Hi, we need a new figure for our building block range: a little desk character that comes alive in the sun. It's for children from five, who build it by hand without tools and pull it apart again. Part of it should spin in plain view when light falls on it, at 200 turns a minute or more in full sun, with no battery. Keep the drive at 0.5 V and about 0.02 W so it stays harmless. The child should be able to tip the figure 80 degrees forward or back to face a low sun, and it has to stay at any angle without falling over. It also needs a face, and something to play with when it's cloudy.

It has to work with our blocks. That means a 15 mm grid, grooves with a 4 mm round channel centred 2.1 mm under the face, a 3 mm wide mouth, and 4 mm axles. Upright it should stay under 160 mm tall and 130 g. The base can be up to 70 by 135 mm, and whatever spins must stay inside a 135 mm circle. It lives indoors on desks and sunny windowsills, and it must pass EN 71 for its age group.

We expect about 20,000 a year. It's a mid-priced toy, so cost matters, but blocks that go loose would hurt us more. We have an assembly bench and a small toolroom, plus the usual suppliers for plastics, turned and pressed metal, wire parts, fasteners, printing, packaging, small motors and electronics.

# The design

**What the sun and the child ask for**

A cell that faces a sun 10 degrees above the horizon has to tip 80 degrees. The figure then carries most of its weight out to one side. There are three load cases: holding that pose, surviving a child who pushes the head, and spinning on 0.02 W. The last leaves almost no torque to waste.

**The cell rides on the spinner**

A cell on the base cannot be aimed, and the figure would shade it. So it goes on top, in the middle of a two-bladed rotor worn as a hat.

With a normal motor in the head, current would have to cross to the rotor. Two slip-ring brushes at 0.1 N on a 3 mm radius, with friction 0.2, take 2 x 0.1 x 0.2 x 3 = 0.12 mN m. That is half of what the motor has. I therefore use the motor backwards: its shaft stands still in the head, while can, cell and blades turn together. The two 50 mm leads turn with them and never twist.

The bought motor is a 300-size solar type, 24.4 mm across, of about 7.5 ohms and 6.5 mN m/A, starting at 30 mA. At 0.5 V it stalls at 67 mA, so its torque is (67 - 30) mA x 6.5 = 0.24 mN m. I estimate 0.07 mN m for air and rotor weight, which leaves about 280 rpm at 40 mA. No gears are needed. One 0.5 V cell gives up to 0.35 A in full sun, five times the stall current. The blades are flat, because pitched ones would spend torque on moving air.

**A waist that stays where it is put**

A ball joint would also let the figure lean sideways, where the base is only 30 mm from its middle to its edge. A ratchet would aim the cell in steps. A plain friction hinge tips only fore and aft, and stops anywhere.

I estimate 65 g above the axis at an arm of 53 mm: 0.065 x 9.81 x 0.053 = 0.034 N m to hold. An acetal pin turns with the upper leaf's fork. Two bands on it, 4.76 mm across, each press on 1 mm of the lower leaf's 4.66 mm bore. At an estimated 20 MPa and friction 0.2, they give 20 x 2 x pi x 4.66 x 1 x 0.2 x 2.33 = 270 N mm, or 0.27 N m. The same fit along the whole 14.9 mm tongue would give about 2 N m, too much for a child. The leaves' 45 degree slopes meet at about 89 degrees and are the stops.

The pin's key passes this torque to the fork. It is 5.3 mm long and reaches 4 mm from the axis, so it bears on about 6.3 mm²: 270 N mm / 2.8 mm is nearly 100 N, or about 15 MPa. The tightest hinge, at 0.46 N m, reaches about 26 MPa, and moist PA6 takes a little over 40. A key 3.3 mm long that reaches only 3.6 mm would bear on about 2.5 mm². The tightest hinge would then press with about 65 MPa and bruise the keyway, which would leave the waist loose.

**Staying on its feet, and off the desk**

At full forward bow, the common centre of mass lies about 37 mm ahead of the base's middle. A base 60 mm deep would tip, so the 120 mm side runs fore and aft and leaves over 20 mm in hand. On the grid, 60 x 120 mm is the largest size that keeps clear of both limits.

The leg is a 30 mm block and a 15 mm block. With the plate and the lower leaf on top, they put the hinge 65 mm above the desk. At the stop, the 60 mm blades pass about 6 mm over the desk. With a 15 mm shorter leg, or a 135 mm rotor, they would hit it.

**Grooves, studs and resins**

PA6 studs are 4.09 mm across in 4 mm channels, so they grip by 0.09 mm. The channels have no draft, and a stud holds anywhere along them. The base's flanks are stiffer, so its slots are 4.05 mm. Webs in the slots stop the leg and the foot on the centre line.

System blocks, groove plates and leaves are PA6, which is tough and springy in the lips. ABS serves the base, foot, mouth plate, eye rims, motor cup and blade body; the last two are solvent-bonded. Hinge pin, eye pins and shaft adapter are acetal, which slides well and springs back.

**A face for cloudy days**

The eyes are 30.5 mm wheel rims that spin at a flick. Carriers straight on the head's sides would put them 30 mm apart, and they would collide. Two 30 degree angle blocks spread them to 42 mm. The rims clear the turning motor cup by about 1 mm. Each rim runs on a pin that snaps through its carrier. A mouth plate with a label slides onto a stud on the jaw.

**Nineteen shapes to mould**

At 20,000 a year, every plastic piece we make, except the labels, is injection moulded. Most of the grooved pieces need slides or side cores; the leaves and the foot are parted in the middle of their width. Pins are parted along their axis, so that the mould forms the slit. Cup, adapter and blade body need only two plates. Thick sections are cored; a solid base would weigh 6 x 12 x 0.75 cm x 1.05 = 57 g alone. The long block's mould is built like the jaw block's, with an extra core pin. Labels are die-cut PET film. Motor, solar module, lead plug and the grooved steel pins that lock the two separate studs are bought.

**Bench first, then the child's table**

The bench presses and pins the studs, and snaps the hinge together once its leaves have taken up room moisture. The motor goes into its cup, and the adapter is pressed on with an anvil behind the shaft. The blade body is bonded on, and the leads are plugged into the module through a well in the tray. The rotor is tried under a lamp before the module is glued in.

The child slides the leg in from the left and the foot from the right, and then stacks upwards. The rotor plugs into the head last. Everything the child joins comes apart again, except the stuck-on mouth label. The rotor unit does not open, so a dead motor means a new unit.

**Check against the brief**

- Height: met, 142 mm. Base: met, 60 x 120 mm. Spinning circle: met, 120 mm.
- Mass: about 110 g by estimate; to be weighed.
- Tip 80 degrees each way: met, 89. Standing there: met by estimate, with over 20 mm in hand forward and more backward.
- Holding any angle: to be tested. Creep roughly halves the friction. With the loosest fit, I estimate 0.046 N m left against 0.034. This depends on moulds tuned to 0.03 mm; an ordinary 0.1 mm would not hold.
- Speed, and 0.5 V at 0.02 W: to be tested; 280 rpm and 0.5 V x 40 mA = 0.02 W by estimate. Room light will not turn it.
- Block system: met in grid, axles and the blocks' grooves. Missed in the base's slots and the plates' grooves, which end flat at 2.7 mm, not round at 4.1 mm; base and plates must get thicker, unless the buyer, not yet asked, agrees. The base's slots are eased to 4.05 mm. Hand assembly and taking apart: to be tested with five-year-olds, as the base studs need about 30 N, and the eye pins' barbs stand out only 2 mm to pinch.
- Blocks staying tight: not shown. A moist stud grips the base by 0.07 mm; with 0.03 mm off on each mould, only 0.01 mm is left. Slot and stud sizes have to be worked out again, with creep.
- Sunny windowsill: not shown. Heat speeds creep; if it costs the hinge another quarter, the bands must be wider.
- EN 71: to be tested. A finger at the blade tip meets 0.24 / 60 = 0.004 N.
- Cost: not costed. Nineteen moulded shapes are much tooling for this volume. Prices must be worked out before release, and shapes merged if too dear.

One more weak spot: the hinge is stiffer than the figure is heavy, so the child must hold the lower half while tipping it. If only the base is held, the tightest hinge (0.46 N m) needs 10 N at the head. That is about 1 N m at the leg's foot, or 140 N on its stud. This stud and the hinge's keyway both need testing. What the stud's pin and the slot's lips can hold must be worked out first, and strengthened if under 140 N.

design.py (build123d, millimetres) builds the pieces and their assembly, and ends with product, the parts list, where each made piece names the folder of its shop programs. Its other words: bodies: what moves as one, the first standing still; joins: how the copies of a body hold; joints: a tree, each at 0 in the pose drawn; holds_by: the pair that keeps a setting, or hand, or load; stops: copies that meet at the end of a range; cables: drawn only; order: each copy with the way it comes from, and how far; show: about six seconds of the product at work; yearly: how many are made in a year; spec: the ratings, loads, sizes and flows of such a product; drives: what moves each axis. Part 1 of 2:

FILE: design.py
"""Solar wobbling figure: system blocks on a slotted plate, a friction hinge as torso, a solar rotor as hat."""

import math
from functools import cache

from build123d import *


# ---- The block system: 15 mm grid, keyhole groove of 4 mm, undercut stud, axle of 4 mm
GRID = 15
HALF = GRID / 2
PLATE_T = 5
DRAFT = 0.5  # degrees, on deep cores and the flanks of foot and leaves
POCKET_DRAFT, POCKET_R, FLOOR_R = 1, 0.9, 0.4
EDGE_R = 0.2
WALL = 1.2
LEAD_IN = 0.3
FLARE, FLARE_L = 0.1, 0.5  # a steep lead-in, where a barb or a shoulder bears beside the bore
SEAM_W, SEAM_H = 0.3, 0.1  # the parting line on foot and leaves
TIGHT = 0.09  # on the diameter of studs, spigots and crush ribs; the moulds of all faces that grip are tuned to +-0.03
PLAY = 0.2  # of moulded running fits, keys and snaps
AXLE_D = 4
CHANNEL_D = 4
CHANNEL_AT = 2.1  # its centre under the face
MOUTH_W = 3
MOUTH_BREAK = 0.15
LIP = 0.6  # where a long groove's core begins under the face
FLAT_DEPTH = 2.7  # floor of the grooves in plates
STUD_W = CHANNEL_D + TIGHT
SWELL = 0.03  # what a stud or a bore in PA6 grows in room air
STUD_NECK = 2.9
STUD_H = 2.55
STUD_CORNER = 0.4  # lead-in on the head's four corners
STUD_STOP = 2.05  # from a stud's middle to the end of a blind groove

# ---- Base plate
BASE_W, BASE_L, BASE_T = 60, 120, 7.5
BASE_EDGE_R = 0.4
BASE_OVER = BASE_W / 2 + 1  # where its cuts run out
ROWS = 8
WEB_W = 3.4  # breaks each slot, left and right of the middle in turn
SLOT_D = 4.05  # the slots' flanks are stiffer than a block's, so they are less tight: about 30 N beside a web
CORING_W, CORING_H = 7, 5  # the cells in its long sides
SPINE_W = 6.4  # between the ends of the cored cells
ROW_Y = [(row - (ROWS - 1) / 2) * GRID for row in range(ROWS)]
WEB_X = [(STUD_STOP + WEB_W / 2) * (1 if row % 2 else -1) for row in range(ROWS)]
FOOT_ROW, LEG_ROW = 2, 3

# ---- Basic blocks and their separate stud
LONG_BLOCK_L = 2 * GRID
NOTCH_W, NOTCH_H = 4.2, 4.5  # lets a stud into the end groove
SOCKET_D, SOCKET_DEPTH = 3.6, 3
FIN_L, FIN_W = 7, 1.3  # keys the stud in its socket
CORNER_HOLE_D, CORNER_HOLE_DEPTH = 3.2, 9
SPINE_HOLE_D = 2.6  # cores the long block from its grooved end
PILOT_DEPTH = 8  # for the pin, from the block's end
STUD_PIN_D, STUD_PIN_L, STUD_PIN_TIGHT = 1.5, 10, 0.05  # grooved pin, ISO 8740: its raised flutes bite in stud and block
PIN_GROOVES, PIN_GROOVE_W = 3, 0.2

# ---- Bore block and head block
RECESS_W, RECESS_H = 12.6, 11.8
BOSS_D = 6.8
CROSS_RIB, LONG_RIB = 1.5, 1.2
MIDDLE_WEB, GROOVE_WALL = 1.5, 1
HEAD_RECESS_W = 10.6
HEAD_LEAD_IN = 0.5
HEAD_CORE_D, HEAD_CORE_L = 2.6, 12  # cores the boss under its bore
HEAD_POCKET_W, HEAD_POCKET_H = 3, 3  # cored from behind

# ---- Plates, neck, mouth
PLATE_L = 2 * GRID
END_POCKET_W = 3
NECK_POCKET_W, NECK_POCKET_H = 5.5, 2.2
MOUTH_POCKET_W, MOUTH_PLATE_WALL = 10, 1.5
LABEL_T = 0.15
MOUTH_LABEL_L, MOUTH_LABEL_W, MOUTH_LABEL_R = 29, 14, 1.5

# ---- Foot
FOOT_W, FOOT_R = 2 * GRID, GRID
FOOT_SLOT_W, FOOT_SLOT_DEPTH = 4, 10
FOOT_WALL = 1.5

# ---- Hinge, about its axis
HINGE_W = 2 * GRID
KNUCKLE_R = 3.75
SHOULDER = 3.85  # from the axis to where the slopes begin
LOWER_LAND, UPPER_LAND = 0.15, 4.8  # upright, between slope and square face
LOWER_LEAF_H, UPPER_LEAF_H = HALF, HALF + PLATE_T
TONGUE_W, FORK_GAP = 14.9, 15.1
TONGUE_ROOM = 3.95
PIP_W, PIP_H, PIP_Y, PIP_END = 2, 0.15, 2.4, 9.7  # on the right shoulder, beside the tongue
BOW = 89  # degrees each way, until the slopes meet
TONGUE_BORE, KNUCKLE_BORE = 4.66, 4.8  # the pin's barbs pass both, and its bands the left knuckle
BAND_TIGHT, BAND_L, BAND_RAMP = 0.1, 1, 0.6  # two bands of the pin are tight in the conditioned tongue, and are the hinge's brake
PIN_LAND_D = 3.98  # seats in the right knuckle, loose or lightly tight, so that the prongs carry nothing
HINGE_SLIT_L = 5.5  # ends inside the knuckle
PIN_RECESS_D, PIN_RECESS_L = 5, 2
PIN_SEAT_D, PIN_SEAT_L = 5.6, 5.5  # for the pin's head, in the left knuckle; long, so that the key does not bruise its keyway
KEY_W, KEY_TIGHT = 3, 0.04  # the head's key has no backlash in the left knuckle
SIDE_POCKET_Z, SIDE_POCKET_H, SIDE_POCKET_W, SIDE_POCKET_DEPTH = 4.4, 3.2, 7.1, 6
SIDE_POCKET_SLOPE, RING_R = 60, 4  # its floor is the ring round the pin, on which the key bears
LEAF_POCKET_L, LEAF_POCKET_W = 8, 5
TOP_POCKET_L, TOP_END_POCKET_W = 9.6, 3.6  # beside the upper leaf's studs
TOP_POCKET_FLOOR = TONGUE_ROOM + WALL

# ---- Slit snap end of the hinge pin and the eye pins
HINGE_BARB, EYE_BARB = 0.32, 0.45  # over the 4 mm bore
BARB_L, BARB_W = 1.8, 2.2
SHANK_D, SNAP_SLIT_W = 3.88, 1.4

# ---- Angle block and eyes
LEAN = 30
LEAN_R = 13.9  # from the line where its faces would meet to their middle
WEDGE_POCKET_Z, WEDGE_POCKET_H, WEDGE_POCKET_DEPTH = -4, 2.4, 5
RIM_D, RIM_W, RIM_BORE = 30.5, 16, 25.5
RIM_RIB_W, RIM_RIB_PITCH = 1.6, 4  # four ribs: one at each edge, and one a pitch further in
RIM_BED, RIM_FLANK, RIM_EDGE_R = 1, 0.7, 0.6
RIM_WEB, RIM_DRAFT = 2, 3
RIM_STANDOFF = 5.5  # from the carrier to the rim's back
HUB_D, HUB_SUNK = 7.4, 5.3
HUB_BORE = 5  # the pin's barbs pass it
PUPIL_D, PUPIL_LAND = 6.4, 0.8
EYE_SLIT_L = 10
EYE_PLAY = 0.3
HUB_L = RIM_STANDOFF + RIM_W - HUB_SUNK

# ---- Rotor
BLADE_L, BLADE_T, TIP_R, BLADE_EDGE_R = 120, 2, 10, 0.3
TRAY_L, TRAY_W, TRAY_H = 60, 27, 4.5
WINDOW_L, WINDOW_W = 53, 23
BLADE_LABEL_FROM, BLADE_LABEL_INSET, BLADE_LABEL_R = 30.5, 0.4, 2
CUP_D, CUP_H = 27.4, 16.5
CUP_LIFT = 3.5  # over the head
EAR_L, EAR_W, EAR_H = 38, 7, 3.3
EAR_WALL = 1
CUP_DRAFT, CUP_WALL = 0.7, 1
CRUSH_RIBS, CRUSH_RIB_W, CRUSH_RIB_H, CRUSH_RIB_RAMP = 8, 1, 7, 2  # grip the motor's can
PEG_D, PEG_H, PEG_DRAFT = 1.4, 0.8, 3  # enter the motor's two M2 holes, in place of screws
SPIGOT_KEY_H, SPIGOT_KEY_R, GLUE_GAP = 1, 0.45, 0.05
WELL_D = 21  # in the tray's floor, for the module's socket, the plug and the leads' slack
PLUG_L, COLLAR_D, COLLAR_H = 6, 6.5, 2.8  # shaft adapter
PLUG_RIBS, PLUG_RIB_W, PLUG_RIB_L, PLUG_RIB_RAMP = 3, 0.6, 3, 1
PLUG_TIGHT = 0.05  # only the ribs are tight in the head: 15 to 30 N on and off
SHAFT_TIGHT = 0.06  # the shaft holds faster in the adapter than the plug in the head, also when warm

# ---- Solar module, bought: one cell, 0.5 V, 0.35 A
MODULE_L, MODULE_W, MODULE_T, MODULE_R = 52.5, 22.5, 2, 1
CELL_T, CELL_MARGIN = 0.3, 0.5
FINGERS, FINGER_W, BUS_W, SILVER_T = 12, 0.5, 2, 0.1

# ---- Socket on the module's back, JST SH SM02B-SRSS-TB, and its plug, SHR-02V-S-B: 2 poles, keyed, 1 A
SH_PITCH = 1
SH_W, SH_L, SH_H = 4, 4.25, 2.95
SH_Y = 5  # from the rotor's axis to the socket's mouth
SH_NOSE_W, SH_NOSE_H, SH_NOSE_L, SH_TIGHT = 3, 1.9, 3, 0.02
SH_KEY_W, SH_KEY_H = 3.5, 0.5
SH_GRIP_L, SH_GRIP_H = 2, 2.8
SH_PIN_W, SH_PIN_H, SH_PIN_L = 0.2, 0.6, 2
SH_PAD_W, SH_PAD_L = 0.6, 1.55

# ---- Solar motor, bought: size 300, 0.5 to 3 V, with an open rear bearing and two leads; its front is z = 0, the shaft points down
MOTOR_D, MOTOR_L, CAN_T = 24.4, 12.3, 0.8
MOTOR_BOSS_D, MOTOR_BOSS_H = 6, 1.2
MOUNT_PITCH, MOUNT_D = 17, 2
SHAFT_D, SHAFT_OUT = 2, 8
SHAFT_REAR = 0.2  # stands out of the rear boss, where the anvil backs it
BUSH_L, BUSH_PLAY = 1.7, 0.04
WASHER_D, WASHER_T = 3.6, 0.3
MAGNET_BORE, MAGNET_Z, MAGNET_H = 18.2, 1.8, 6.4
ARMATURE_D, ARMATURE_Z, ARMATURE_H = 17.6, 3, 4
POLES, ARMATURE_HUB_D, TOOTH_W, SHOE_T, SHOE_GAP = 3, 4.6, 2, 1.2, 1.6
COIL_FROM, COIL_TO, COIL_BUILD = 2.6, 6.4, 1.5
COMMUTATOR_D, COMMUTATOR_GAP = 3.4, 0.3
END_CAP_T, END_CAP_SKIRT = 1, 3
BRUSH_T, BRUSH_W, BRUSH_Z = 0.1, 1.2, 9.2
TERMINAL_X, TERMINAL_T, TERMINAL_W, TERMINAL_H = 8, 0.4, 2.4, 2.5
LEAD_D = 0.8

# ---- Where things stand
COLUMN_Y = ROW_Y[LEG_ROW]
KNEE_Z = BASE_T + LONG_BLOCK_L
HIP_Z = KNEE_Z + GRID
HINGE_Z = HIP_Z + PLATE_T + LOWER_LEAF_H
NECK_Z = HINGE_Z + UPPER_LEAF_H + PLATE_T
JAW_Z = NECK_Z + PLATE_T
HEAD_Z = JAW_Z + GRID
CROWN_Z = HEAD_Z + GRID
CUP_Z = CROWN_Z + CUP_LIFT
MOTOR_Z = CUP_Z + WALL
TRAY_Z = CUP_Z + CUP_H
CAN_BORE = MOTOR_D - 2 * CAN_T
BUSH_D = MOTOR_BOSS_D - 2 * CAN_T
FRONT_BUSH_Z = CAN_T - MOTOR_BOSS_H
REAR_BUSH_Z = MOTOR_L + MOTOR_BOSS_H - CAN_T - BUSH_L
CUP_MOUTH_D = CUP_D - 2 * CUP_WALL

UP = (Align.CENTER, Align.CENTER, Align.MIN)
DOWN = (Align.CENTER, Align.CENTER, Align.MAX)
X, Y, Z = Vector(1, 0, 0), Vector(0, 1, 0), Vector(0, 0, 1)


def tan(degrees):
    return math.tan(math.radians(degrees))


def face(at, out, along):
    """A place on a face: Z points out of it, X runs along the groove."""
    return Plane(at, x_dir=along, z_dir=out).location


# ---------------------------------------------------------------- features of the system


def channel_section(d, flat):
    """The round part of the system's groove, under a face at y = 0."""
    with BuildSketch() as section:
        with Locations((0, -CHANNEL_AT)):
            Circle(d / 2)
        if flat:
            Rectangle(GRID, 2 * FLAT_DEPTH, mode=Mode.INTERSECT)
    return section.sketch


def mouth_section():
    """The groove's mouth, with its edges broken."""
    half = MOUTH_W / 2
    side = [(half, -CHANNEL_AT), (half, -MOUTH_BREAK), (half + 4 * MOUTH_BREAK, 3 * MOUTH_BREAK)]
    with BuildSketch() as section:
        Polygon(*side, *[(-x, y) for x, y in reversed(side)], align=None)
    return section.sketch


@cache
def groove(length, flat=False, both=False, mouth=True, d=CHANNEL_D):
    """The system's keyhole groove under z = 0, from x = 0 toward +x, or both ways. It is parallel, so that it grips a stud anywhere along its length."""
    with BuildPart() as cutter:
        with BuildSketch(Plane.YZ):
            add(channel_section(d, flat))
            if mouth:
                add(mouth_section())
            else:
                split(bisect_by=Plane.XZ.offset(LIP))
        extrude(amount=length, both=both)
    return cutter.part


@cache
def straight_mouth(length, both=False):
    """The mouth of a long groove, which a rib of the mould forms."""
    with BuildPart() as cutter:
        with BuildSketch(Plane.YZ):
            add(mouth_section())
        extrude(amount=length, both=both)
    return cutter.part


@cache
def stud(width=STUD_W):
    """The system's stud on z = 0: its head fits the groove both ways round."""
    with BuildSketch() as outline:
        with Locations((0, CHANNEL_AT)):
            Circle(width / 2)
        Rectangle(STUD_NECK, CHANNEL_AT, align=(Align.CENTER, Align.MIN))
        Rectangle(GRID, STUD_H, align=(Align.CENTER, Align.MIN), mode=Mode.INTERSECT)
    with BuildPart() as head:
        extrude(Plane.XZ * outline.sketch, amount=STUD_W, both=True)
        extrude(Plane.YZ * outline.sketch, amount=STUD_W, both=True, mode=Mode.INTERSECT)
        across_corners = (STUD_W - STUD_CORNER) * math.sqrt(2)
        Box(across_corners, across_corners, GRID, rotation=(0, 0, 45), mode=Mode.INTERSECT)
    return head.part


@cache
def pocket(length, width, depth, angle=POCKET_DRAFT):
    """A cored pocket under z = 0."""
    with BuildPart() as cutter:
        with BuildSketch():
            RectangleRounded(length, width, POCKET_R)
        extrude(amount=-depth)
        draft(cutter.faces().filter_by(Axis.Z, reverse=True), Plane.XY, -angle)
        fillet(cutter.faces().sort_by(Axis.Z)[0].edges(), FLOOR_R)
    return cutter.part


@cache
def axle_bore(d, length, angle=0, steep=False):
    """A bore along Z about the origin, with a lead-in at each end. It has its true size in the middle."""
    r, end = d / 2 + length / 2 * tan(angle), length / 2
    wide, deep = (FLARE, FLARE_L) if steep else (LEAD_IN, LEAD_IN)
    with BuildPart() as cutter:
        with BuildSketch(Plane.XZ):
            Polygon((0, -end), (r + wide, -end), (r, deep - end), (d / 2, 0), (r, end - deep), (r + wide, end), (0, end), align=None)
        revolve(axis=Axis.Z)
    return cutter.part


def snap_shank(grip, slit_l, barb_h):
    """A pin's shank for the system's 4 mm bore, from z = 0: slit at its end, with two barbs that spring out at z = grip."""
    r, barb, tip = SHANK_D / 2, AXLE_D / 2 + barb_h, grip + BARB_L
    with BuildPart() as barbs:
        with BuildSketch(Plane.XZ):
            Polygon((0, grip), (barb, grip), (barb, grip + LEAD_IN), (r - 2 * LEAD_IN, tip), (0, tip), align=None)
        revolve(axis=Axis.Z)
        Box(GRID, BARB_W, 2 * tip, mode=Mode.INTERSECT)
    with BuildPart() as shank:
        Cylinder(r, tip, align=UP)
        chamfer(shank.faces().sort_by(Axis.Z)[-1].edges(), LEAD_IN)
        add(barbs.part)
        with BuildSketch(Plane.XZ):
            with Locations((0, tip)):
                SlotOverall(2 * slit_l, SNAP_SLIT_W, rotation=90)
        extrude(amount=SHANK_D, both=True, mode=Mode.SUBTRACT)
    return shank.part


# ---------------------------------------------------------------- base, leg and foot


def base_slots(side):
    """Place and length of each slot, above and below, that opens toward +x (1) or -x (-1)."""
    starts = [web + side * WEB_W / 2 for web in WEB_X]
    return [(face((x, y, z), out, X * side), BASE_OVER - side * x) for x, y in zip(starts, ROW_Y) for z, out in ((BASE_T, Z), (0, -Z))]


def base_cores(side, slot_d):
    """What the side core leaves in the base plate: the slots' channels, and the cells between them."""
    cell = pocket(CORING_W, CORING_H, BASE_OVER - SPINE_W / 2, DRAFT)
    cells = [face((side * BASE_OVER, y + HALF, BASE_T / 2), X * side, Y) * cell for y in ROW_Y[:-1]]
    return cells + [place * groove(length, flat=True, mouth=False, d=slot_d) for place, length in base_slots(side)]


BASE_ENDS = [face((0, end * BASE_L / 2, BASE_T / 2), Y * end, X) for end in (1, -1)]


def make_base_plate(slot_d=SLOT_D):
    with BuildPart() as plate:
        Box(BASE_W, BASE_L, BASE_T, align=UP)
        fillet(plate.edges(), BASE_EDGE_R)
        for side in (1, -1):
            add(base_cores(side, slot_d), mode=Mode.SUBTRACT)
            add([place * straight_mouth(length) for place, length in base_slots(side)], mode=Mode.SUBTRACT)
        with Locations(*BASE_ENDS):
            add(groove(BASE_OVER, both=True, mouth=False), mode=Mode.SUBTRACT)
            add(straight_mouth(BASE_OVER, both=True), mode=Mode.SUBTRACT)
        with Locations((0, 0, BASE_T / 2)), GridLocations(0, GRID, 1, ROWS - 1):
            add(axle_bore(AXLE_D, BASE_T, DRAFT), mode=Mode.SUBTRACT)
    return plate.part


def stud_key(over=0):
    """The section of the stud's spigot, and of its socket."""
    with BuildSketch() as section:
        Circle((SOCKET_D + over) / 2)
        SlotOverall(FIN_L + over, FIN_W + over, rotation=45)
    return section.sketch


def basic_block(length):
    """Four grooves along Z, one across the upper end, and a socket for the stud in the end at z = 0."""
    notch_z = length - NOTCH_H
    with BuildPart() as block:
        Box(GRID, GRID, length, align=UP)
        fillet(block.edges(), EDGE_R)
        with Locations(*[face((side * HALF, 0, length / 2), X * side, Z) for side in (1, -1)]):
            add(groove(length / 2, both=True), mode=Mode.SUBTRACT)
        with Locations(*[face((0, side * HALF, length), Y * side, -Z) for side in (1, -1)]):
            add(groove(length), mode=Mode.SUBTRACT)
        with Locations(face((0, 0, length), Z, Y)):
            add(groove(HALF, both=True), mode=Mode.SUBTRACT)
        with Locations((0, HALF, notch_z), (0, -HALF, notch_z)):
            Box(NOTCH_W, 2 * CHANNEL_AT, NOTCH_H, align=UP, mode=Mode.SUBTRACT)
        with BuildSketch():
            add(stud_key())
        extrude(amount=SOCKET_DEPTH, mode=Mode.SUBTRACT)
        Cylinder((STUD_PIN_D - STUD_PIN_TIGHT) / 2, PILOT_DEPTH, align=UP, mode=Mode.SUBTRACT)
        corners = GRID - 2 * WALL - CORNER_HOLE_D
        with BuildSketch(), GridLocations(corners, corners, 2, 2):
            Circle(CORNER_HOLE_D / 2)
        extrude(amount=CORNER_HOLE_DEPTH, taper=DRAFT, mode=Mode.SUBTRACT)
    return block.part


def make_long_block():
    with BuildPart() as block:
        add(basic_block(LONG_BLOCK_L))
        with BuildSketch(Plane.XY.offset(LONG_BLOCK_L - CHANNEL_AT)):
            Circle(SPINE_HOLE_D / 2)
        extrude(amount=PILOT_DEPTH + WALL + CHANNEL_AT - LONG_BLOCK_L, taper=DRAFT, mode=Mode.SUBTRACT)
    return block.part


def make_jaw_block():
    return basic_block(GRID)


def make_block_stud(width=STUD_W):
    """Head below z = 0, keyed spigot above."""
    with BuildPart() as piece:
        with BuildSketch():
            add(stud_key(TIGHT))
        extrude(amount=SOCKET_DEPTH - PLAY)
        chamfer(piece.faces().sort_by(Axis.Z)[-1].edges(), LEAD_IN)
        with Locations(face((0, 0, 0), -Z, X)):
            add(stud(width))
        with Locations((0, 0, -STUD_H)):
            Cylinder((STUD_PIN_D - STUD_PIN_TIGHT) / 2, STUD_H + SOCKET_DEPTH, align=UP, mode=Mode.SUBTRACT)
    return piece.part


def make_stud_pin():
    with BuildPart() as pin:
        Cylinder(STUD_PIN_D / 2, STUD_PIN_L, align=UP)
        chamfer(pin.edges().filter_by(GeomType.CIRCLE), STUD_PIN_D / 10)
        with PolarLocations(STUD_PIN_D / 2, PIN_GROOVES, start_angle=60):
            Box(PIN_GROOVE_W, PIN_GROOVE_W, STUD_PIN_L, rotation=(0, 0, 45), align=UP, mode=Mode.SUBTRACT)
    return pin.part


def make_bore_block():
    """Axle bore along X between two ribbed recesses, a groove in front and behind, a stud at each end."""
    with BuildPart() as recess:
        with BuildSketch(Plane.YZ.offset(HALF)):
            Rectangle(RECESS_W, RECESS_H)
            Circle(BOSS_D / 2, mode=Mode.SUBTRACT)
            Rectangle(GRID, CROSS_RIB, mode=Mode.SUBTRACT)
            Rectangle(LONG_RIB, GRID, mode=Mode.SUBTRACT)
        extrude(amount=MIDDLE_WEB / 2 - HALF, taper=DRAFT)
        with BuildSketch():  # the walls of the grooves stay
            with Locations((0, HALF), (0, -HALF)):
                SlotCenterToCenter(2 * CHANNEL_AT, CHANNEL_D + 2 * GROOVE_WALL, rotation=90)
        extrude(amount=HALF, both=True, mode=Mode.SUBTRACT)
        mirror(about=Plane.YZ)
    with BuildPart() as block:
        Box(GRID, GRID, GRID)
        fillet(block.edges(), EDGE_R)
        add(recess.part, mode=Mode.SUBTRACT)
        with Locations(face((0, 0, 0), X, Y)):
            add(axle_bore(AXLE_D, GRID, steep=True), mode=Mode.SUBTRACT)
        with Locations(*[face((0, side * HALF, 0), Y * side, Z) for side in (1, -1)]):
            add(groove(HALF, both=True), mode=Mode.SUBTRACT)
        with Locations(*[face((0, 0, end * HALF), Z * end, X) for end in (1, -1)]):
            add(stud())
    return block.part


def make_foot():
    """A quarter round on its stud, with an axle slot along its back."""
    slot_z, inner_w = HALF, FOOT_W - 2 * FOOT_WALL
    with BuildPart() as hollow:  # cored from behind, over and under the slot
        with BuildSketch(Plane.XZ.offset(-HALF)):
            with Locations((0, FOOT_WALL)):
                Rectangle(inner_w, slot_z - FOOT_SLOT_W / 2 - WALL - FOOT_WALL, align=(Align.CENTER, Align.MIN))
            with Locations((0, slot_z + FOOT_SLOT_W / 2 + WALL)):
                Rectangle(inner_w, FOOT_R, align=(Align.CENTER, Align.MIN))
        extrude(amount=FOOT_R, taper=DRAFT)
        with Locations(face((0, HALF, 0), X, Y)):
            Cylinder(FOOT_R - FOOT_WALL, FOOT_W, mode=Mode.INTERSECT)
    with BuildPart() as foot:
        with BuildSketch(Plane.YZ):
            with Locations((HALF, 0)):
                Circle(FOOT_R)
            Rectangle(FOOT_R, FOOT_R, align=(Align.CENTER, Align.MIN), mode=Mode.INTERSECT)
        extrude(amount=FOOT_W / 2, taper=DRAFT, both=True)
        with BuildSketch(Plane.YZ), Locations((HALF, 0)):  # the seam
            Circle(FOOT_R + SEAM_H)
            Circle(FOOT_R - SEAM_W, mode=Mode.SUBTRACT)
            Rectangle(FOOT_W, FOOT_W, align=(Align.MAX, Align.MIN), mode=Mode.INTERSECT)
        extrude(amount=SEAM_W / 2, both=True)
        with Locations(face((0, HALF, slot_z), Y, X)):
            add(pocket(FOOT_W + GRID, FOOT_SLOT_W + LEAD_IN, FOOT_SLOT_DEPTH), mode=Mode.SUBTRACT)
        add(hollow.part, mode=Mode.SUBTRACT)
        Box(STUD_NECK, STUD_NECK, WALL, align=UP)
        with Locations(face((0, 0, 0), -Z, X)):
            add(stud(STUD_W + SWELL))  # ABS does not swell, so it has the size that the PA6 studs grow to
    return foot.part


# ---------------------------------------------------------------- torso


def make_groove_plate():
    """Two grooves across its top; under it a third, open only to the back."""
    with BuildPart() as plate:
        Box(PLATE_L, GRID, PLATE_T, align=UP)
        fillet(plate.edges(), EDGE_R)
        with Locations(*[face((x, 0, PLATE_T), Z, Y) for x in (HALF, -HALF)]):
            add(groove(HALF, flat=True, both=True), mode=Mode.SUBTRACT)
        with Locations(face((0, -STUD_STOP, 0), -Z, Y)):
            add(groove(HALF + STUD_STOP, flat=True), mode=Mode.SUBTRACT)
        with Locations((0, 0, PLATE_T)):
            with GridLocations(PLATE_L - 2 * WALL - END_POCKET_W, 0, 2, 1):
                add(pocket(END_POCKET_W, GRID - 2 * WALL, PLATE_T - WALL), mode=Mode.SUBTRACT)
            with Locations((0, WALL + END_POCKET_W / 2 - HALF)):
                add(pocket(LEAF_POCKET_L, END_POCKET_W, PLATE_T - WALL), mode=Mode.SUBTRACT)
    return plate.part


def leaf_body(height, land):
    """A hinge leaf over its axis X: full-width knuckle, 45 degree slopes, and a square face at z = height. It is parted in the middle, where a seam shows."""
    side = [(KNUCKLE_R, 0), (KNUCKLE_R, SHOULDER), (HALF, height - land), (HALF, height + 1)]
    with BuildPart() as leaf:
        with BuildSketch(Plane.YZ) as outline:
            Polygon(*side, *[(-y, z) for y, z in reversed(side)], align=None)
            Circle(KNUCKLE_R)
        extrude(amount=HINGE_W / 2, taper=DRAFT, both=True)
        with BuildSketch(Plane.YZ):
            add(outline.sketch_local)
            offset(amount=SEAM_H, kind=Kind.INTERSECTION)
        extrude(amount=SEAM_W / 2, both=True)
        split(bisect_by=Plane.XY.offset(height), keep=Keep.BOTTOM)
        with Locations((HALF, 0, height), (-HALF, 0, height)):
            add(stud())
    return leaf.part


def make_lower_leaf(bore=TONGUE_BORE):
    """The leaf with the tongue. Its bore has this size once the polyamide is conditioned, and only then is the pin pressed in."""
    with BuildPart() as leaf:
        add(leaf_body(LOWER_LEAF_H, LOWER_LAND), rotation=(180, 0, 0))
        for out in (X, -X):
            with BuildSketch(Plane(out * TONGUE_W / 2, x_dir=Z.cross(out), z_dir=out)):
                with Locations((0, -SHOULDER)):
                    Rectangle(GRID, GRID, align=(Align.CENTER, Align.MIN))
            extrude(amount=HALF + 1, taper=-DRAFT, mode=Mode.SUBTRACT)
        with BuildSketch(Plane.XY.offset(PIP_H - SHOULDER)):
            with Locations((PIP_END / 2, -PIP_Y)):
                SlotOverall(PIP_END, PIP_W)
        extrude(amount=-2 * PIP_H)
        with Locations(face((0, 0, 0), X, Y)):
            add(axle_bore(bore, TONGUE_W), mode=Mode.SUBTRACT)
        with Locations(face((0, 0, -LOWER_LEAF_H), -Z, X)):
            add(pocket(LEAF_POCKET_L, LEAF_POCKET_W, LOWER_LEAF_H - TONGUE_BORE / 2 - WALL), mode=Mode.SUBTRACT)
    return leaf.part


def make_upper_leaf():
    """The leaf with the fork."""
    with BuildPart() as leaf:
        add(leaf_body(UPPER_LEAF_H, UPPER_LAND))
        with BuildSketch(Plane.XZ):  # the fork's gap, with a lead-in
            side = [(FORK_GAP / 2, TONGUE_ROOM), (FORK_GAP / 2, 2 * LEAD_IN - KNUCKLE_R), (FORK_GAP / 2 + LEAD_IN, -KNUCKLE_R)]
            Polygon(*side, *[(-x, z) for x, z in reversed(side)], align=None)
            Rectangle(FORK_GAP, GRID, align=(Align.CENTER, Align.MAX))  # runs out past the seam
        extrude(amount=HALF, both=True, mode=Mode.SUBTRACT)
        with Locations((0, 0, UPPER_LEAF_H)):
            with GridLocations(HINGE_W - 2 * WALL - TOP_END_POCKET_W, 0, 2, 1):
                add(pocket(TOP_END_POCKET_W, GRID - 2 * WALL, UPPER_LAND), mode=Mode.SUBTRACT)
            add(pocket(TOP_POCKET_L, GRID - 2 * WALL, UPPER_LAND), mode=Mode.SUBTRACT)
            add(pocket(LEAF_POCKET_L, HALF, UPPER_LEAF_H - TOP_POCKET_FLOOR), mode=Mode.SUBTRACT)
        right, left = [Plane(out * HINGE_W / 2, x_dir=Z.cross(out), z_dir=out) for out in (X, -X)]
        for end in (right, left):
            with BuildSketch(end):
                with Locations((0, SIDE_POCKET_Z)):
                    Trapezoid(SIDE_POCKET_W, SIDE_POCKET_H, SIDE_POCKET_SLOPE, rotation=180)
                Circle(RING_R, mode=Mode.SUBTRACT)
            extrude(amount=-SIDE_POCKET_DEPTH, taper=POCKET_DRAFT, mode=Mode.SUBTRACT)
        with BuildSketch(left):  # the keyway opens into the pocket
            Rectangle(KEY_W, SIDE_POCKET_Z, align=(Align.CENTER, Align.MIN))
        extrude(amount=-PIN_SEAT_L, mode=Mode.SUBTRACT)
        end, cheek = HINGE_W / 2, FORK_GAP / 2
        seat, floor = PIN_SEAT_L - end, end - PIN_RECESS_L
        with BuildSketch():  # the pin's way from left to right: each step has a lead-in, and the barbs' ledge is square
            Polygon(
                (-end, 0), (-end, PIN_SEAT_D / 2 + FLARE), (FLARE_L - end, PIN_SEAT_D / 2), (seat, PIN_SEAT_D / 2),
                (seat, KNUCKLE_BORE / 2 + FLARE), (seat + FLARE_L, KNUCKLE_BORE / 2), (0, KNUCKLE_BORE / 2),
                (cheek, AXLE_D / 2 + LEAD_IN), (cheek + LEAD_IN, AXLE_D / 2), (floor, AXLE_D / 2),
                (floor, PIN_RECESS_D / 2), (end, PIN_RECESS_D / 2), (end, 0),
                align=None,
            )
        revolve(axis=Axis.X, mode=Mode.SUBTRACT)
    return leaf.part


def make_hinge_pin():
    """Its keyed head, below z = 0, turns with the fork, and its slit end snaps behind the right knuckle. Between them two narrow bands press in the tongue,
    and their friction holds the head at any bow."""
    middle, grip = HINGE_W / 2 - PIN_SEAT_L, HINGE_W - PIN_SEAT_L - PIN_RECESS_L + PLAY
    band, waist, land = (TONGUE_BORE + BAND_TIGHT) / 2, (TONGUE_BORE - PLAY) / 2, PIN_LAND_D / 2
    first_end, second_end = middle - TONGUE_W / 2 + LEAD_IN + BAND_L, middle + TONGUE_W / 2 - BAND_RAMP
    second_start, root = second_end - BAND_L, grip + BARB_L - HINGE_SLIT_L
    head_h, key = PIN_SEAT_L - PLAY, (KEY_W + KEY_TIGHT) / 2
    with BuildPart() as pin:
        Cylinder((PIN_SEAT_D - PLAY) / 2, head_h, align=DOWN)
        with BuildSketch(Plane.YZ):
            side = [(key, -head_h), (key, -BAND_RAMP), (key - LEAD_IN, 0)]
            Polygon(*side, *[(-y, z) for y, z in reversed(side)], align=None)
        extrude(amount=RING_R)
        add(snap_shank(grip, HINGE_SLIT_L, HINGE_BARB))
        with BuildSketch(Plane.XZ):
            Polygon(
                (0, 0), (band, 0), (band, first_end), (waist, first_end + BAND_RAMP),
                (waist, second_start - BAND_RAMP), (band, second_start), (band, second_end),
                (land, second_end + BAND_RAMP), (land, root - LEAD_IN), (land - FLARE, root), (0, root),
                align=None,
            )
        revolve(axis=Axis.Z)
    return pin.part


# ---------------------------------------------------------------- head


def make_neck_block():
    with BuildPart() as block:
        Box(GRID, GRID, PLATE_T)
        fillet(block.edges(), EDGE_R)
        with Locations(face((0, HALF, 0), Y, X)), GridLocations(NECK_POCKET_W + WALL, 0, 2, 1):
            add(pocket(NECK_POCKET_W, NECK_POCKET_H, GRID - 2 * WALL), mode=Mode.SUBTRACT)
        with Locations(*[face((0, 0, end * PLATE_T / 2), Z * end, X) for end in (1, -1)]):
            add(stud())
    return block.part


def make_mouth_plate():
    """Its face is z = 0; the groove and two pockets are in its back."""
    with BuildPart() as plate:
        Box(PLATE_L, GRID, PLATE_T, align=UP)
        fillet(plate.edges(), EDGE_R)
        with Locations(face((0, 0, PLATE_T), Z, Y)):
            add(groove(HALF, flat=True, both=True), mode=Mode.SUBTRACT)
        with Locations((0, 0, PLATE_T)), GridLocations(PLATE_L - 2 * MOUTH_PLATE_WALL - MOUTH_POCKET_W, 0, 2, 1):
            add(pocket(MOUTH_POCKET_W, GRID - 2 * MOUTH_PLATE_WALL, PLATE_T - MOUTH_PLATE_WALL), mode=Mode.SUBTRACT)
    return plate.part


def make_mouth_label():
    with BuildPart() as label:
        with BuildSketch():
            RectangleRounded(MOUTH_LABEL_L, MOUTH_LABEL_W, MOUTH_LABEL_R)
        extrude(amount=LABEL_T)
    return label.part


def make_head_block(bore=AXLE_D):
    """A stud below, a groove in each side, and in its cored top a boss with the system's 4 mm bore for the rotor."""
    over_grooves, between_grooves = CHANNEL_D / 2 + WALL, GRID - 2 * (CHANNEL_AT + CHANNEL_D / 2 + WALL)
    with BuildPart() as block:
        Box(GRID, GRID, GRID)
        fillet(block.edges(), EDGE_R)
        with BuildSketch(Plane.XY.offset(HALF)):
            RectangleRounded(HEAD_RECESS_W, RECESS_W, FLOOR_R)
            Circle(BOSS_D / 2, mode=Mode.SUBTRACT)
            Rectangle(GRID, CROSS_RIB, mode=Mode.SUBTRACT)
        extrude(amount=over_grooves - HALF, taper=DRAFT, mode=Mode.SUBTRACT)
        with Locations((0, 0, over_grooves)), GridLocations(0, (RECESS_W + BOSS_D) / 2, 1, 2):
            add(pocket(between_grooves, (RECESS_W - BOSS_D) / 2 - LEAD_IN, HALF + over_grooves - WALL, DRAFT), mode=Mode.SUBTRACT)
        with Locations(*[face((side * HALF, 0, 0), X * side, Y) for side in (1, -1)]):
            add(groove(HALF, both=True), mode=Mode.SUBTRACT)
        with Locations((0, 0, HALF)):
            Cylinder(bore / 2, PLUG_L + LEAD_IN, align=DOWN, mode=Mode.SUBTRACT)
            Cone(bore / 2, bore / 2 + HEAD_LEAD_IN, HEAD_LEAD_IN, align=DOWN, mode=Mode.SUBTRACT)
        with BuildSketch(Plane.XY.offset(HALF - PLUG_L - LEAD_IN)):
            Circle(HEAD_CORE_D / 2)
        extrude(amount=PLUG_L - HEAD_CORE_L, taper=POCKET_DRAFT, mode=Mode.SUBTRACT)
        with Locations(face((0, HALF, WALL + HEAD_POCKET_H / 2 - HALF), Y, X)), GridLocations(GRID - 2 * WALL - HEAD_POCKET_W, 0, 2, 1):
            add(pocket(HEAD_POCKET_W, HEAD_POCKET_H, GRID - 2 * WALL), mode=Mode.SUBTRACT)
        with Locations(face((0, 0, -HALF), -Z, X)):
            add(stud())
    return block.part


# the middle of the angle block's leaning face, seen from the middle of its upright one
LEANING_FACE = Pos(0, 0, LEAN_R) * Rot(0, -LEAN, 0) * Pos(0, 0, -LEAN_R)


def make_angle_block():
    """A stud on the upright face at x = 0, a groove in the face that leans."""
    upper, lower = [(LEANING_FACE * Pos(0, 0, z)).position for z in (HALF, -HALF)]
    with BuildPart() as block:
        with BuildSketch(Plane.XZ):
            Polygon((0, -HALF), (lower.X, lower.Z), (upper.X, upper.Z), (0, HALF), align=None)
        extrude(amount=HALF, both=True)
        fillet(block.edges(), EDGE_R)
        with Locations(LEANING_FACE * face((0, 0, 0), X, Y)):
            add(groove(HALF, both=True), mode=Mode.SUBTRACT)
        with Locations(face((0, 0, 0), -X, Y)):
            add(stud())
        with Locations(face((0, 0, WEDGE_POCKET_Z), -X, Y)):
            add(pocket(GRID - 2 * WALL, WEDGE_POCKET_H, WEDGE_POCKET_DEPTH), mode=Mode.SUBTRACT)
    return block.part


def make_eye_rim():
    """A ribbed wheel rim about Z: its back is z = 0, and the hub reaches back to the carrier."""
    r, lip, hub = RIM_D / 2, RIM_BORE / 2, HUB_D / 2
    dish = (RIM_W - RIM_WEB) / 2
    floor, bed = lip - dish * tan(RIM_DRAFT), r - RIM_BED
    ribs = [0, RIM_RIB_PITCH, RIM_W - RIM_RIB_PITCH - RIM_RIB_W, RIM_W - RIM_RIB_W]
    tread = []
    for rib, next_rib in zip(ribs, ribs[1:]):
        tread += [(r, rib + RIM_RIB_W), (bed, rib + RIM_RIB_W + RIM_FLANK), (bed, next_rib - RIM_FLANK), (r, next_rib)]
    with BuildPart() as rim:
        with BuildSketch(Plane.XZ) as section:
            Polygon(
                (0, -RIM_STANDOFF), (hub - EDGE_R, -RIM_STANDOFF), (hub, dish), (floor, dish), (lip, 0),
                (r, 0), *tread, (r, RIM_W),
                (lip, RIM_W), (floor, RIM_W - dish), (hub, RIM_W - dish), (hub - EDGE_R, RIM_W - HUB_SUNK), (0, RIM_W - HUB_SUNK),
                align=None,
            )
            fillet([v for v in section.vertices() if v.X > hub - EDGE_R / 2], RIM_EDGE_R)
        revolve(axis=Axis.Z)
        with Locations((0, 0, HUB_L / 2 - RIM_STANDOFF)):
            add(axle_bore(HUB_BORE, HUB_L, DRAFT), mode=Mode.SUBTRACT)
    return rim.part


def make_eye_pin():
    """The domed head below z = 0 is the pupil. The barbs lie 0.35 deep on the carrier's flat face; pinched together, they let go."""
    with BuildPart() as pin:
        Cylinder(PUPIL_D / 2, PUPIL_LAND, align=DOWN)
        with Locations((0, 0, -PUPIL_LAND)):
            Sphere(PUPIL_D / 2, arc_size2=0, align=DOWN)
        Cylinder((HUB_BORE - PLAY) / 2, HUB_L + EYE_PLAY, align=UP)
        chamfer(pin.edges().sort_by(Axis.Z)[-1], LEAD_IN / 2)
        add(snap_shank(HUB_L + EYE_PLAY + GRID + PLAY, EYE_SLIT_L, EYE_BARB))
    return pin.part


# ---------------------------------------------------------------- rotor unit


def make_shaft_adapter():
    """Its collar stands on the head at z = 0. The round plug enters at any angle, and its ribs hold about 30 N mm against the motor's 0.24.
    The motor's shaft is pressed in to the floor of its bore, between a sleeve on the collar and an anvil on the shaft's rear end."""
    bore_floor = MOTOR_Z - SHAFT_OUT - CROWN_Z
    root, crest = SHANK_D / 2 - FLARE, (AXLE_D + PLUG_TIGHT) / 2
    with BuildPart() as rib:
        with BuildSketch(Plane.XZ):
            Polygon((root, 0), (root, -PLUG_RIB_L - PLUG_RIB_RAMP), (crest, -PLUG_RIB_L), (crest, 0), align=None)
        revolve(axis=Axis.Z, revolution_arc=math.degrees(PLUG_RIB_W / crest))
    with BuildPart() as adapter:
        Cylinder(SHANK_D / 2, PLUG_L, align=DOWN)
        chamfer(adapter.faces().sort_by(Axis.Z)[0].edges(), HEAD_LEAD_IN)
        with PolarLocations(0, PLUG_RIBS, start_angle=90):
            add(rib.part)
        Cylinder(COLLAR_D / 2, COLLAR_H, align=UP)
        with Locations((0, 0, COLLAR_H)):
            Cylinder((SHAFT_D - SHAFT_TIGHT) / 2, COLLAR_H - bore_floor, align=DOWN, mode=Mode.SUBTRACT)
            Cone(SHAFT_D / 2 - LEAD_IN, SHAFT_D / 2 + LEAD_IN, 2 * LEAD_IN, align=DOWN, mode=Mode.SUBTRACT)
    return adapter.part


def make_motor_cup():
    """Its ribs grip the can of a 300-size motor, and two pegs key it; the two hollow ears take the blade body's keys."""
    seat, wall, rib_top = (MOTOR_D - TIGHT) / 2, CUP_MOUTH_D / 2, WALL + CRUSH_RIB_H
    with BuildPart() as rib:
        with BuildSketch(Plane.XZ):
            Polygon((seat, WALL), (wall, WALL), (wall, rib_top + CRUSH_RIB_RAMP), (seat, rib_top), align=None)
        revolve(axis=Axis.Z, revolution_arc=math.degrees(CRUSH_RIB_W / seat))
    with BuildPart() as cup:
        with BuildSketch(Plane.XY.offset(CUP_H)):
            Circle(CUP_D / 2)
        extrude(amount=-CUP_H, taper=CUP_DRAFT)
        fillet(cup.faces().sort_by(Axis.Z)[0].edges(), BLADE_EDGE_R)
        with BuildSketch(Plane.XY.offset(CUP_H)):
            Rectangle(EAR_L, EAR_W)
        extrude(amount=-EAR_H, taper=POCKET_DRAFT)
        with BuildSketch(Plane.XY.offset(CUP_H)):
            Circle(wall)
        extrude(amount=WALL - CUP_H, taper=CUP_DRAFT, mode=Mode.SUBTRACT)
        Cylinder((MOTOR_BOSS_D + PLAY) / 2, WALL, align=UP, mode=Mode.SUBTRACT)
        with BuildSketch(Plane.XY.offset(WALL)), GridLocations(MOUNT_PITCH, 0, 2, 1):
            Circle(PEG_D / 2)
        extrude(amount=PEG_H, taper=PEG_DRAFT)
        with Locations((0, 0, CUP_H)):
            add(pocket(EAR_L - 2 * EAR_WALL, EAR_W - 2 * EAR_WALL, EAR_H - EAR_WALL), mode=Mode.SUBTRACT)
        with PolarLocations(0, CRUSH_RIBS, start_angle=180 / CRUSH_RIBS):
            add(rib.part)
    return cup.part


def blade_outline():
    """The blade toward +x in plan: one edge runs straight on from the tray, the other tapers to the round tip."""
    corner, tip = Vector(TRAY_L / 2, -TRAY_W / 2), Vector(BLADE_L / 2 - TIP_R, TRAY_W / 2 - TIP_R)
    reach = corner - tip
    turn = math.degrees(math.atan2(reach.Y, reach.X) + math.acos(TIP_R / reach.length))
    touch = tip + Vector(TIP_R, 0).rotate(Axis.Z, turn)
    with BuildSketch() as outline:
        with BuildLine():
            Polyline((tip.X, -corner.Y), (0, -corner.Y), (0, corner.Y), corner, touch)
            ThreePointArc(touch, (BLADE_L / 2, tip.Y), (tip.X, -corner.Y))
        make_face()
    return outline.sketch


def make_blade_body():
    """Blades, and the tray for the solar module, whose underside is z = 0."""
    under = TRAY_H - BLADE_T
    spigot = CUP_MOUTH_D / 2 - 2 * GLUE_GAP
    with BuildPart() as body:
        with BuildSketch(Plane.XY.offset(under)), PolarLocations(0, 2):
            add(blade_outline())
        extrude(amount=BLADE_T)
        fillet(body.faces().sort_by(Axis.Z)[-1].edges(), BLADE_EDGE_R)
        with BuildSketch(Plane.XY.offset(under)):
            Rectangle(TRAY_L, TRAY_W)
        extrude(amount=-under, taper=DRAFT)
        with Locations((0, 0, TRAY_H)):
            add(pocket(WINDOW_L, WINDOW_W, TRAY_H - WALL), mode=Mode.SUBTRACT)
        with BuildSketch():  # the spigot centres it in the cup, and shuts the motor in
            Circle(spigot)
            Circle(spigot - WALL, mode=Mode.SUBTRACT)
            Rectangle(EAR_L, EAR_W, mode=Mode.SUBTRACT)
        extrude(amount=MOTOR_Z + MOTOR_L + PLAY - TRAY_Z, taper=POCKET_DRAFT)
        with BuildSketch():  # two keys in the cup's ears clock it
            with GridLocations(EAR_L - 3 * EAR_WALL - 4 * GLUE_GAP, 0, 2, 1):
                RectangleRounded(EAR_WALL, EAR_W - 2 * EAR_WALL - 6 * GLUE_GAP, SPIGOT_KEY_R)
        extrude(amount=-SPIGOT_KEY_H, taper=PEG_DRAFT)
        Cone(WELL_D / 2, WELL_D / 2 + LEAD_IN, WALL, align=UP, mode=Mode.SUBTRACT)
    return body.part


def make_blade_label():
    with BuildPart() as label:
        with BuildSketch() as outline:
            add(blade_outline())
            offset(amount=-BLADE_LABEL_INSET)
            split(bisect_by=Plane.YZ.offset(BLADE_LABEL_FROM))
            fillet(outline.vertices().group_by(Axis.X)[0].sort_by(Axis.Y)[-1], BLADE_LABEL_R)
        extrude(amount=LABEL_T)
    return label.part

# ---------------------------------------------------------------- the bought solar module


def make_module_backing():
    """Glass-epoxy and resin; its back is z = 0."""
    with BuildPart() as backing:
        with BuildSketch():
            RectangleRounded(MODULE_L, MODULE_W, MODULE_R)
        extrude(amount=MODULE_T)
        add([make_module_cell(), make_module_conductors()], mode=Mode.SUBTRACT)
    return backing.part


def make_module_cell():
    with BuildPart() as cell:
        with Locations((0, 0, MODULE_T)):
            Box(MODULE_L - 2 * CELL_MARGIN, MODULE_W - 2 * CELL_MARGIN, CELL_T, align=DOWN)
        add(make_module_conductors(), mode=Mode.SUBTRACT)
    return cell.part


def make_module_conductors():
    """The collector lines and their bus bar in front; behind, two pads with the socket's pins soldered on."""
    length, width = MODULE_L - 4 * CELL_MARGIN, MODULE_W - 4 * CELL_MARGIN
    with BuildPart() as conductors:
        with BuildSketch(Plane.XY.offset(MODULE_T)):
            with GridLocations(0, (width - FINGER_W) / (FINGERS - 1), 1, FINGERS):
                Rectangle(length, FINGER_W)
            Rectangle(BUS_W, width)
        extrude(amount=-SILVER_T)
        with GridLocations(SH_PITCH, 0, 2, 1):
            with Locations((0, SH_Y + SH_L, 0)):
                Box(SH_PAD_W, SH_PAD_L, SILVER_T, align=UP)
                Box(SH_PIN_W, SH_PIN_H, (SH_H + SH_PIN_H) / 2, align=DOWN)
            with Locations((0, SH_Y + SH_L, -SH_H / 2)):
                Box(SH_PIN_W, SH_L - SH_NOSE_L + SH_PIN_L, SH_PIN_H, align=(Align.CENTER, Align.MAX, Align.CENTER))
    return conductors.part


def plug_nose(over=0):
    """The section of the plug's nose, with a key on each side that lets it in one way up only."""
    with BuildSketch() as section:
        Rectangle(SH_NOSE_W + over, SH_NOSE_H + over)
        with Locations((0, -SH_KEY_H)):
            Rectangle(SH_KEY_W + over, SH_KEY_H + over)
    return section.sketch


SH_MOUTH = Plane((0, SH_Y, -SH_H / 2), x_dir=X, z_dir=-Y)


def make_module_socket():
    """It hangs under the module's back, with its mouth toward the axis."""
    with BuildPart() as socket:
        with BuildSketch(SH_MOUTH):
            Rectangle(SH_W, SH_H)
        extrude(amount=-SH_L)
        with BuildSketch(SH_MOUTH):
            add(plug_nose())
        extrude(amount=-SH_NOSE_L, mode=Mode.SUBTRACT)
        add(make_module_conductors(), mode=Mode.SUBTRACT)
    return socket.part


def make_lead_plug():
    """Crimped on the motor's leads; it holds in the socket by friction."""
    with BuildPart() as plug:
        with BuildSketch(SH_MOUTH):
            add(plug_nose(SH_TIGHT))
        extrude(amount=-SH_NOSE_L)
        chamfer(plug.faces().sort_by(Axis.Y)[-1].edges(), EDGE_R)
        with BuildSketch(SH_MOUTH):
            Rectangle(SH_W, SH_GRIP_H)
        extrude(amount=SH_GRIP_L)
        add(make_module_conductors(), mode=Mode.SUBTRACT)
    return plug.part


# ---------------------------------------------------------------- the bought motor


def ring(outer, bore, height):
    with BuildPart() as piece:
        with BuildSketch():
            Circle(outer / 2)
            Circle(bore / 2, mode=Mode.SUBTRACT)
        extrude(amount=height)
    return piece.part


def make_motor_can():
    with BuildPart() as can:
        Cylinder(MOTOR_D / 2, MOTOR_L, align=UP)
        fillet(can.faces().sort_by(Axis.Z)[0].edges(), CAN_T)
        Cylinder(MOTOR_BOSS_D / 2, MOTOR_BOSS_H, align=DOWN)
        with Locations((0, 0, CAN_T)):
            Cylinder(CAN_BORE / 2, MOTOR_L, align=UP, mode=Mode.SUBTRACT)
            Cylinder(BUSH_D / 2, MOTOR_BOSS_H, align=DOWN, mode=Mode.SUBTRACT)
        Cylinder(SHAFT_D / 2 + LEAD_IN, MOTOR_L, mode=Mode.SUBTRACT)
        with GridLocations(MOUNT_PITCH, 0, 2, 1):
            Cylinder(MOUNT_D / 2, CAN_T, align=UP, mode=Mode.SUBTRACT)
    return can.part


def make_motor_magnet():
    return ring(CAN_BORE, MAGNET_BORE, MAGNET_H)


def make_motor_bush():
    return ring(BUSH_D, SHAFT_D + BUSH_PLAY, BUSH_L)


def make_motor_washer():
    return ring(WASHER_D, SHAFT_D, WASHER_T)


def make_motor_end_cap():
    with BuildPart() as cap:
        with Locations((0, 0, MOTOR_L)):
            Cylinder(CAN_BORE / 2, END_CAP_SKIRT, align=DOWN)
            Cylinder(MOTOR_BOSS_D / 2, MOTOR_BOSS_H, align=UP)
        with Locations((0, 0, MOTOR_L - END_CAP_T)):
            Cylinder(CAN_BORE / 2 - END_CAP_T, END_CAP_SKIRT, align=DOWN, mode=Mode.SUBTRACT)
        with Locations((0, 0, REAR_BUSH_Z)):
            Cylinder(BUSH_D / 2, BUSH_L, align=UP, mode=Mode.SUBTRACT)
            Cylinder(SHAFT_D / 2 + LEAD_IN, MOTOR_L, align=UP, mode=Mode.SUBTRACT)
        with PolarLocations(0, 2):
            add(make_motor_brush(), mode=Mode.SUBTRACT)
    return cap.part


def make_motor_brush():
    """A terminal through the end cap, with the leaf that lies on the commutator."""
    with BuildPart() as brush:
        with Locations((TERMINAL_X, COMMUTATOR_D / 2, BRUSH_Z)):
            with Locations((0, BRUSH_T, 0)):
                Box(TERMINAL_T, TERMINAL_W, MOTOR_L + TERMINAL_H - BRUSH_Z, align=(Align.CENTER, Align.MAX, Align.MIN))
            Box(TERMINAL_X + 1, BRUSH_T, BRUSH_W, align=(Align.MAX, Align.MIN, Align.MIN))
    return brush.part


def make_motor_shaft():
    with BuildPart() as shaft:
        with Locations((0, 0, -SHAFT_OUT)):
            Cylinder(SHAFT_D / 2, SHAFT_OUT + MOTOR_L + MOTOR_BOSS_H + SHAFT_REAR, align=UP)
        chamfer(shaft.edges().filter_by(GeomType.CIRCLE), EDGE_R)
    return shaft.part


def make_motor_armature():
    """The stack of three-pole laminations, on a sleeve that reaches the front washer."""
    sleeve_z = FRONT_BUSH_Z + BUSH_L + WASHER_T
    with BuildPart() as armature:
        with BuildSketch(Plane.XY.offset(ARMATURE_Z)):
            Circle(ARMATURE_D / 2)
            Circle(ARMATURE_D / 2 - SHOE_T, mode=Mode.SUBTRACT)
            with PolarLocations(ARMATURE_D / 2, POLES, start_angle=180 / POLES):
                Rectangle(4 * SHOE_T, SHOE_GAP, mode=Mode.SUBTRACT)
            with PolarLocations(0, POLES):
                Rectangle((ARMATURE_D - SHOE_T) / 2, TOOTH_W, align=(Align.MIN, Align.CENTER))
            Circle(ARMATURE_HUB_D / 2)
        extrude(amount=ARMATURE_H)
        with Locations((0, 0, sleeve_z)):
            Cylinder(COMMUTATOR_D / 2, ARMATURE_Z - sleeve_z, align=UP)
        Cylinder(SHAFT_D / 2, MOTOR_L, align=UP, mode=Mode.SUBTRACT)
    return armature.part


def make_motor_coil():
    with BuildPart() as coil:
        with BuildSketch(Plane.YZ.offset(COIL_FROM)):
            with Locations((0, ARMATURE_Z + ARMATURE_H / 2)):
                RectangleRounded(TOOTH_W + 2 * COIL_BUILD, ARMATURE_H + 2 * COIL_BUILD, COIL_BUILD)
                Rectangle(TOOTH_W, ARMATURE_H, mode=Mode.SUBTRACT)
        extrude(amount=COIL_TO - COIL_FROM)
    return coil.part


def make_motor_commutator():
    start = ARMATURE_Z + ARMATURE_H
    height = REAR_BUSH_Z - WASHER_T - start
    with BuildPart() as commutator:
        with Locations((0, 0, start)):
            add(ring(COMMUTATOR_D, SHAFT_D, height))
            with PolarLocations(COMMUTATOR_D / 2, POLES):
                Box(2 * COMMUTATOR_GAP, COMMUTATOR_GAP, height, align=UP, mode=Mode.SUBTRACT)
    return commutator.part


# ---------------------------------------------------------------- the figure


def column(z):
    return Pos(0, COLUMN_Y, z)


LEG = column(BASE_T)
JAW = Pos(0, COLUMN_Y - HALF, JAW_Z + HALF) * face((0, 0, 0), Y, Z)
MOUTH = face((0, COLUMN_Y - HALF - PLATE_T, JAW_Z + HALF), Y, X)
TEMPLES = [column(HEAD_Z + HALF) * Rot(0, 0, turn) * Pos(HALF, 0, 0) for turn in (0, 180)]  # right, left
CARRIERS = [temple * LEANING_FACE * face((HALF, 0, 0), X, Y) for temple in TEMPLES]
EYES = [Vector(carrier.position.X, COLUMN_Y - HALF, carrier.position.Z) for carrier in CARRIERS]
MOTOR = column(MOTOR_Z)
MODULE = column(TRAY_Z + WALL)

if __name__ == "__main__":
    block_stud, stud_pin, bore_block, groove_plate = make_block_stud(), make_stud_pin(), make_bore_block(), make_groove_plate()
    angle_block, eye_rim, eye_pin, blade_label = make_angle_block(), make_eye_rim(), make_eye_pin(), make_blade_label()
    bush, washer, brush, coil = make_motor_bush(), make_motor_washer(), make_motor_brush(), make_motor_coil()
    assembly = Compound(children=[
        Location((0, 0, 0)) * make_base_plate(),  # Base plate-1
        LEG * make_long_block(),  # Long block-1
        *[block * block_stud for block in (LEG, JAW)],  # Block stud
        *[block * Pos(0, 0, -STUD_H) * stud_pin for block in (LEG, JAW)],  # Stud pin
        Pos(0, ROW_Y[FOOT_ROW], BASE_T) * make_foot(),  # Foot-1
        column(KNEE_Z + HALF) * bore_block,  # Bore block-1
        column(HIP_Z) * groove_plate,  # Groove plate-1
        column(HINGE_Z) * make_lower_leaf(),  # Lower leaf-1
        column(HINGE_Z) * make_upper_leaf(),  # Upper leaf-1
        face((PIN_SEAT_L - HINGE_W / 2, COLUMN_Y, HINGE_Z), X, Z) * make_hinge_pin(),  # Hinge pin-1
        column(NECK_Z) * Rot(0, 180, 0) * groove_plate,  # Groove plate-2
        column(NECK_Z + PLATE_T / 2) * make_neck_block(),  # Neck block-1
        JAW * make_jaw_block(),  # Jaw block-1
        MOUTH * make_mouth_plate(),  # Mouth plate-1
        MOUTH * Pos(0, 0, -LABEL_T) * make_mouth_label(),  # Mouth label-1
        column(HEAD_Z + HALF) * make_head_block(),  # Head block-1
        *[temple * angle_block for temple in TEMPLES],  # Angle block
        *[carrier * bore_block for carrier in CARRIERS],  # Bore block
        *[face(eye - Y * RIM_STANDOFF, -Y, X) * eye_rim for eye in EYES],  # Eye rim
        *[face(eye - Y * (HUB_L + EYE_PLAY), Y, X) * eye_pin for eye in EYES],  # Eye pin
        column(CROWN_Z) * make_shaft_adapter(),  # Shaft adapter-1
        column(CUP_Z) * make_motor_cup(),  # Motor cup-1
        column(TRAY_Z) * make_blade_body(),  # Blade body-1
        *[column(TRAY_Z + TRAY_H) * Rot(0, 0, turn) * blade_label for turn in (0, 180)],  # Blade label
        MODULE * make_module_backing(),  # Solar module-1
        MODULE * make_module_cell(),  # Solar cell-1
        MODULE * make_module_conductors(),  # Solar conductors-1
        MODULE * make_module_socket(),  # Module socket-1
        MODULE * make_lead_plug(),  # Lead plug-1
        MOTOR * make_motor_can(),  # Motor can-1
        MOTOR * Pos(0, 0, MAGNET_Z) * make_motor_magnet(),  # Motor magnet-1
        MOTOR * make_motor_end_cap(),  # Motor end cap-1
        *[MOTOR * Pos(0, 0, z) * bush for z in (FRONT_BUSH_Z, REAR_BUSH_Z)],  # Motor bush
        *[MOTOR * Rot(0, 0, turn) * brush for turn in (0, 180)],  # Motor terminal
        MOTOR * make_motor_shaft(),  # Motor shaft-1
        MOTOR * make_motor_armature(),  # Motor armature-1
        *[MOTOR * Rot(0, 0, pole * 360 / POLES) * coil for pole in range(POLES)],  # Motor coil
        MOTOR * make_motor_commutator(),  # Motor commutator-1
        *[MOTOR * Pos(0, 0, z) * washer for z in (FRONT_BUSH_Z + BUSH_L, REAR_BUSH_Z - WASHER_T)],  # Motor washer
    ])

BLACK, PALE_GREY = "#222223 plastic", "#d4d2d3 plastic"
SOLAR_MOTOR = "solar DC motor 300, 0.5 to 3 V, starts at 30 mA, open rear bearing, with 50 mm leads"
SOLAR_MODULE = "solar panel 0.5 V 0.17 W, 52.5 x 22.5 x 2, epoxy, with a 2-pole JST SH socket"
MOTOR_CASE = ["Motor can-1", "Motor magnet-1", "Motor end cap-1", "Motor bush-1", "Motor bush-2", "Motor terminal-1", "Motor terminal-2"]
MOTOR_CORE = ["Motor shaft-1", "Motor armature-1", "Motor coil-1", "Motor coil-2", "Motor coil-3", "Motor commutator-1", "Motor washer-1", "Motor washer-2"]
MODULE_PARTS = ["Solar module-1", "Solar cell-1", "Solar conductors-1", "Module socket-1"]


def made(name, material, finish):
    return {name: {"folder": name.lower().replace(" ", "_"), "material": material, "finish": finish}}


def bought(name, unit, material, finish, grams):
    return {name: {"bought": unit, "material": material, "finish": finish, "grams": grams}}


def lead(side, colour):
    """From one pole of the plug, past the shaft, and in a loose turn on the end cap to the terminal on the other side."""
    pole_z, low = TRAY_Z + WALL - SH_H / 2 - MOTOR_Z, MOTOR_L + 1.2
    crossing = low + 0.6 * side  # one lead passes over the other
    way = [
        ((SH_PITCH / 2, SH_Y - SH_GRIP_L, pole_z), -Y),
        ((3, -5, low + 1), -Y),
        ((-2, -10, crossing), -X),
        ((-10.2, -1.5, low), Y),
        ((-10.2, 3, low), Y),
        ((-7, 6.2, low), X),
        ((-3.8, 3.2, low), -Y),
        ((TERMINAL_T / 2 - TERMINAL_X, 0, low), -X),
    ]
    through = [["rotor", list((MOTOR * Pos(side * x, y, z)).position), [side * toward.X, toward.Y, 0]] for (x, y, z), toward in way]
    return {"d": LEAD_D, "finish": f"{colour} plastic", "through": through}


product = {
    "name": "Solar wobbling figure",
    "yearly": 20000,
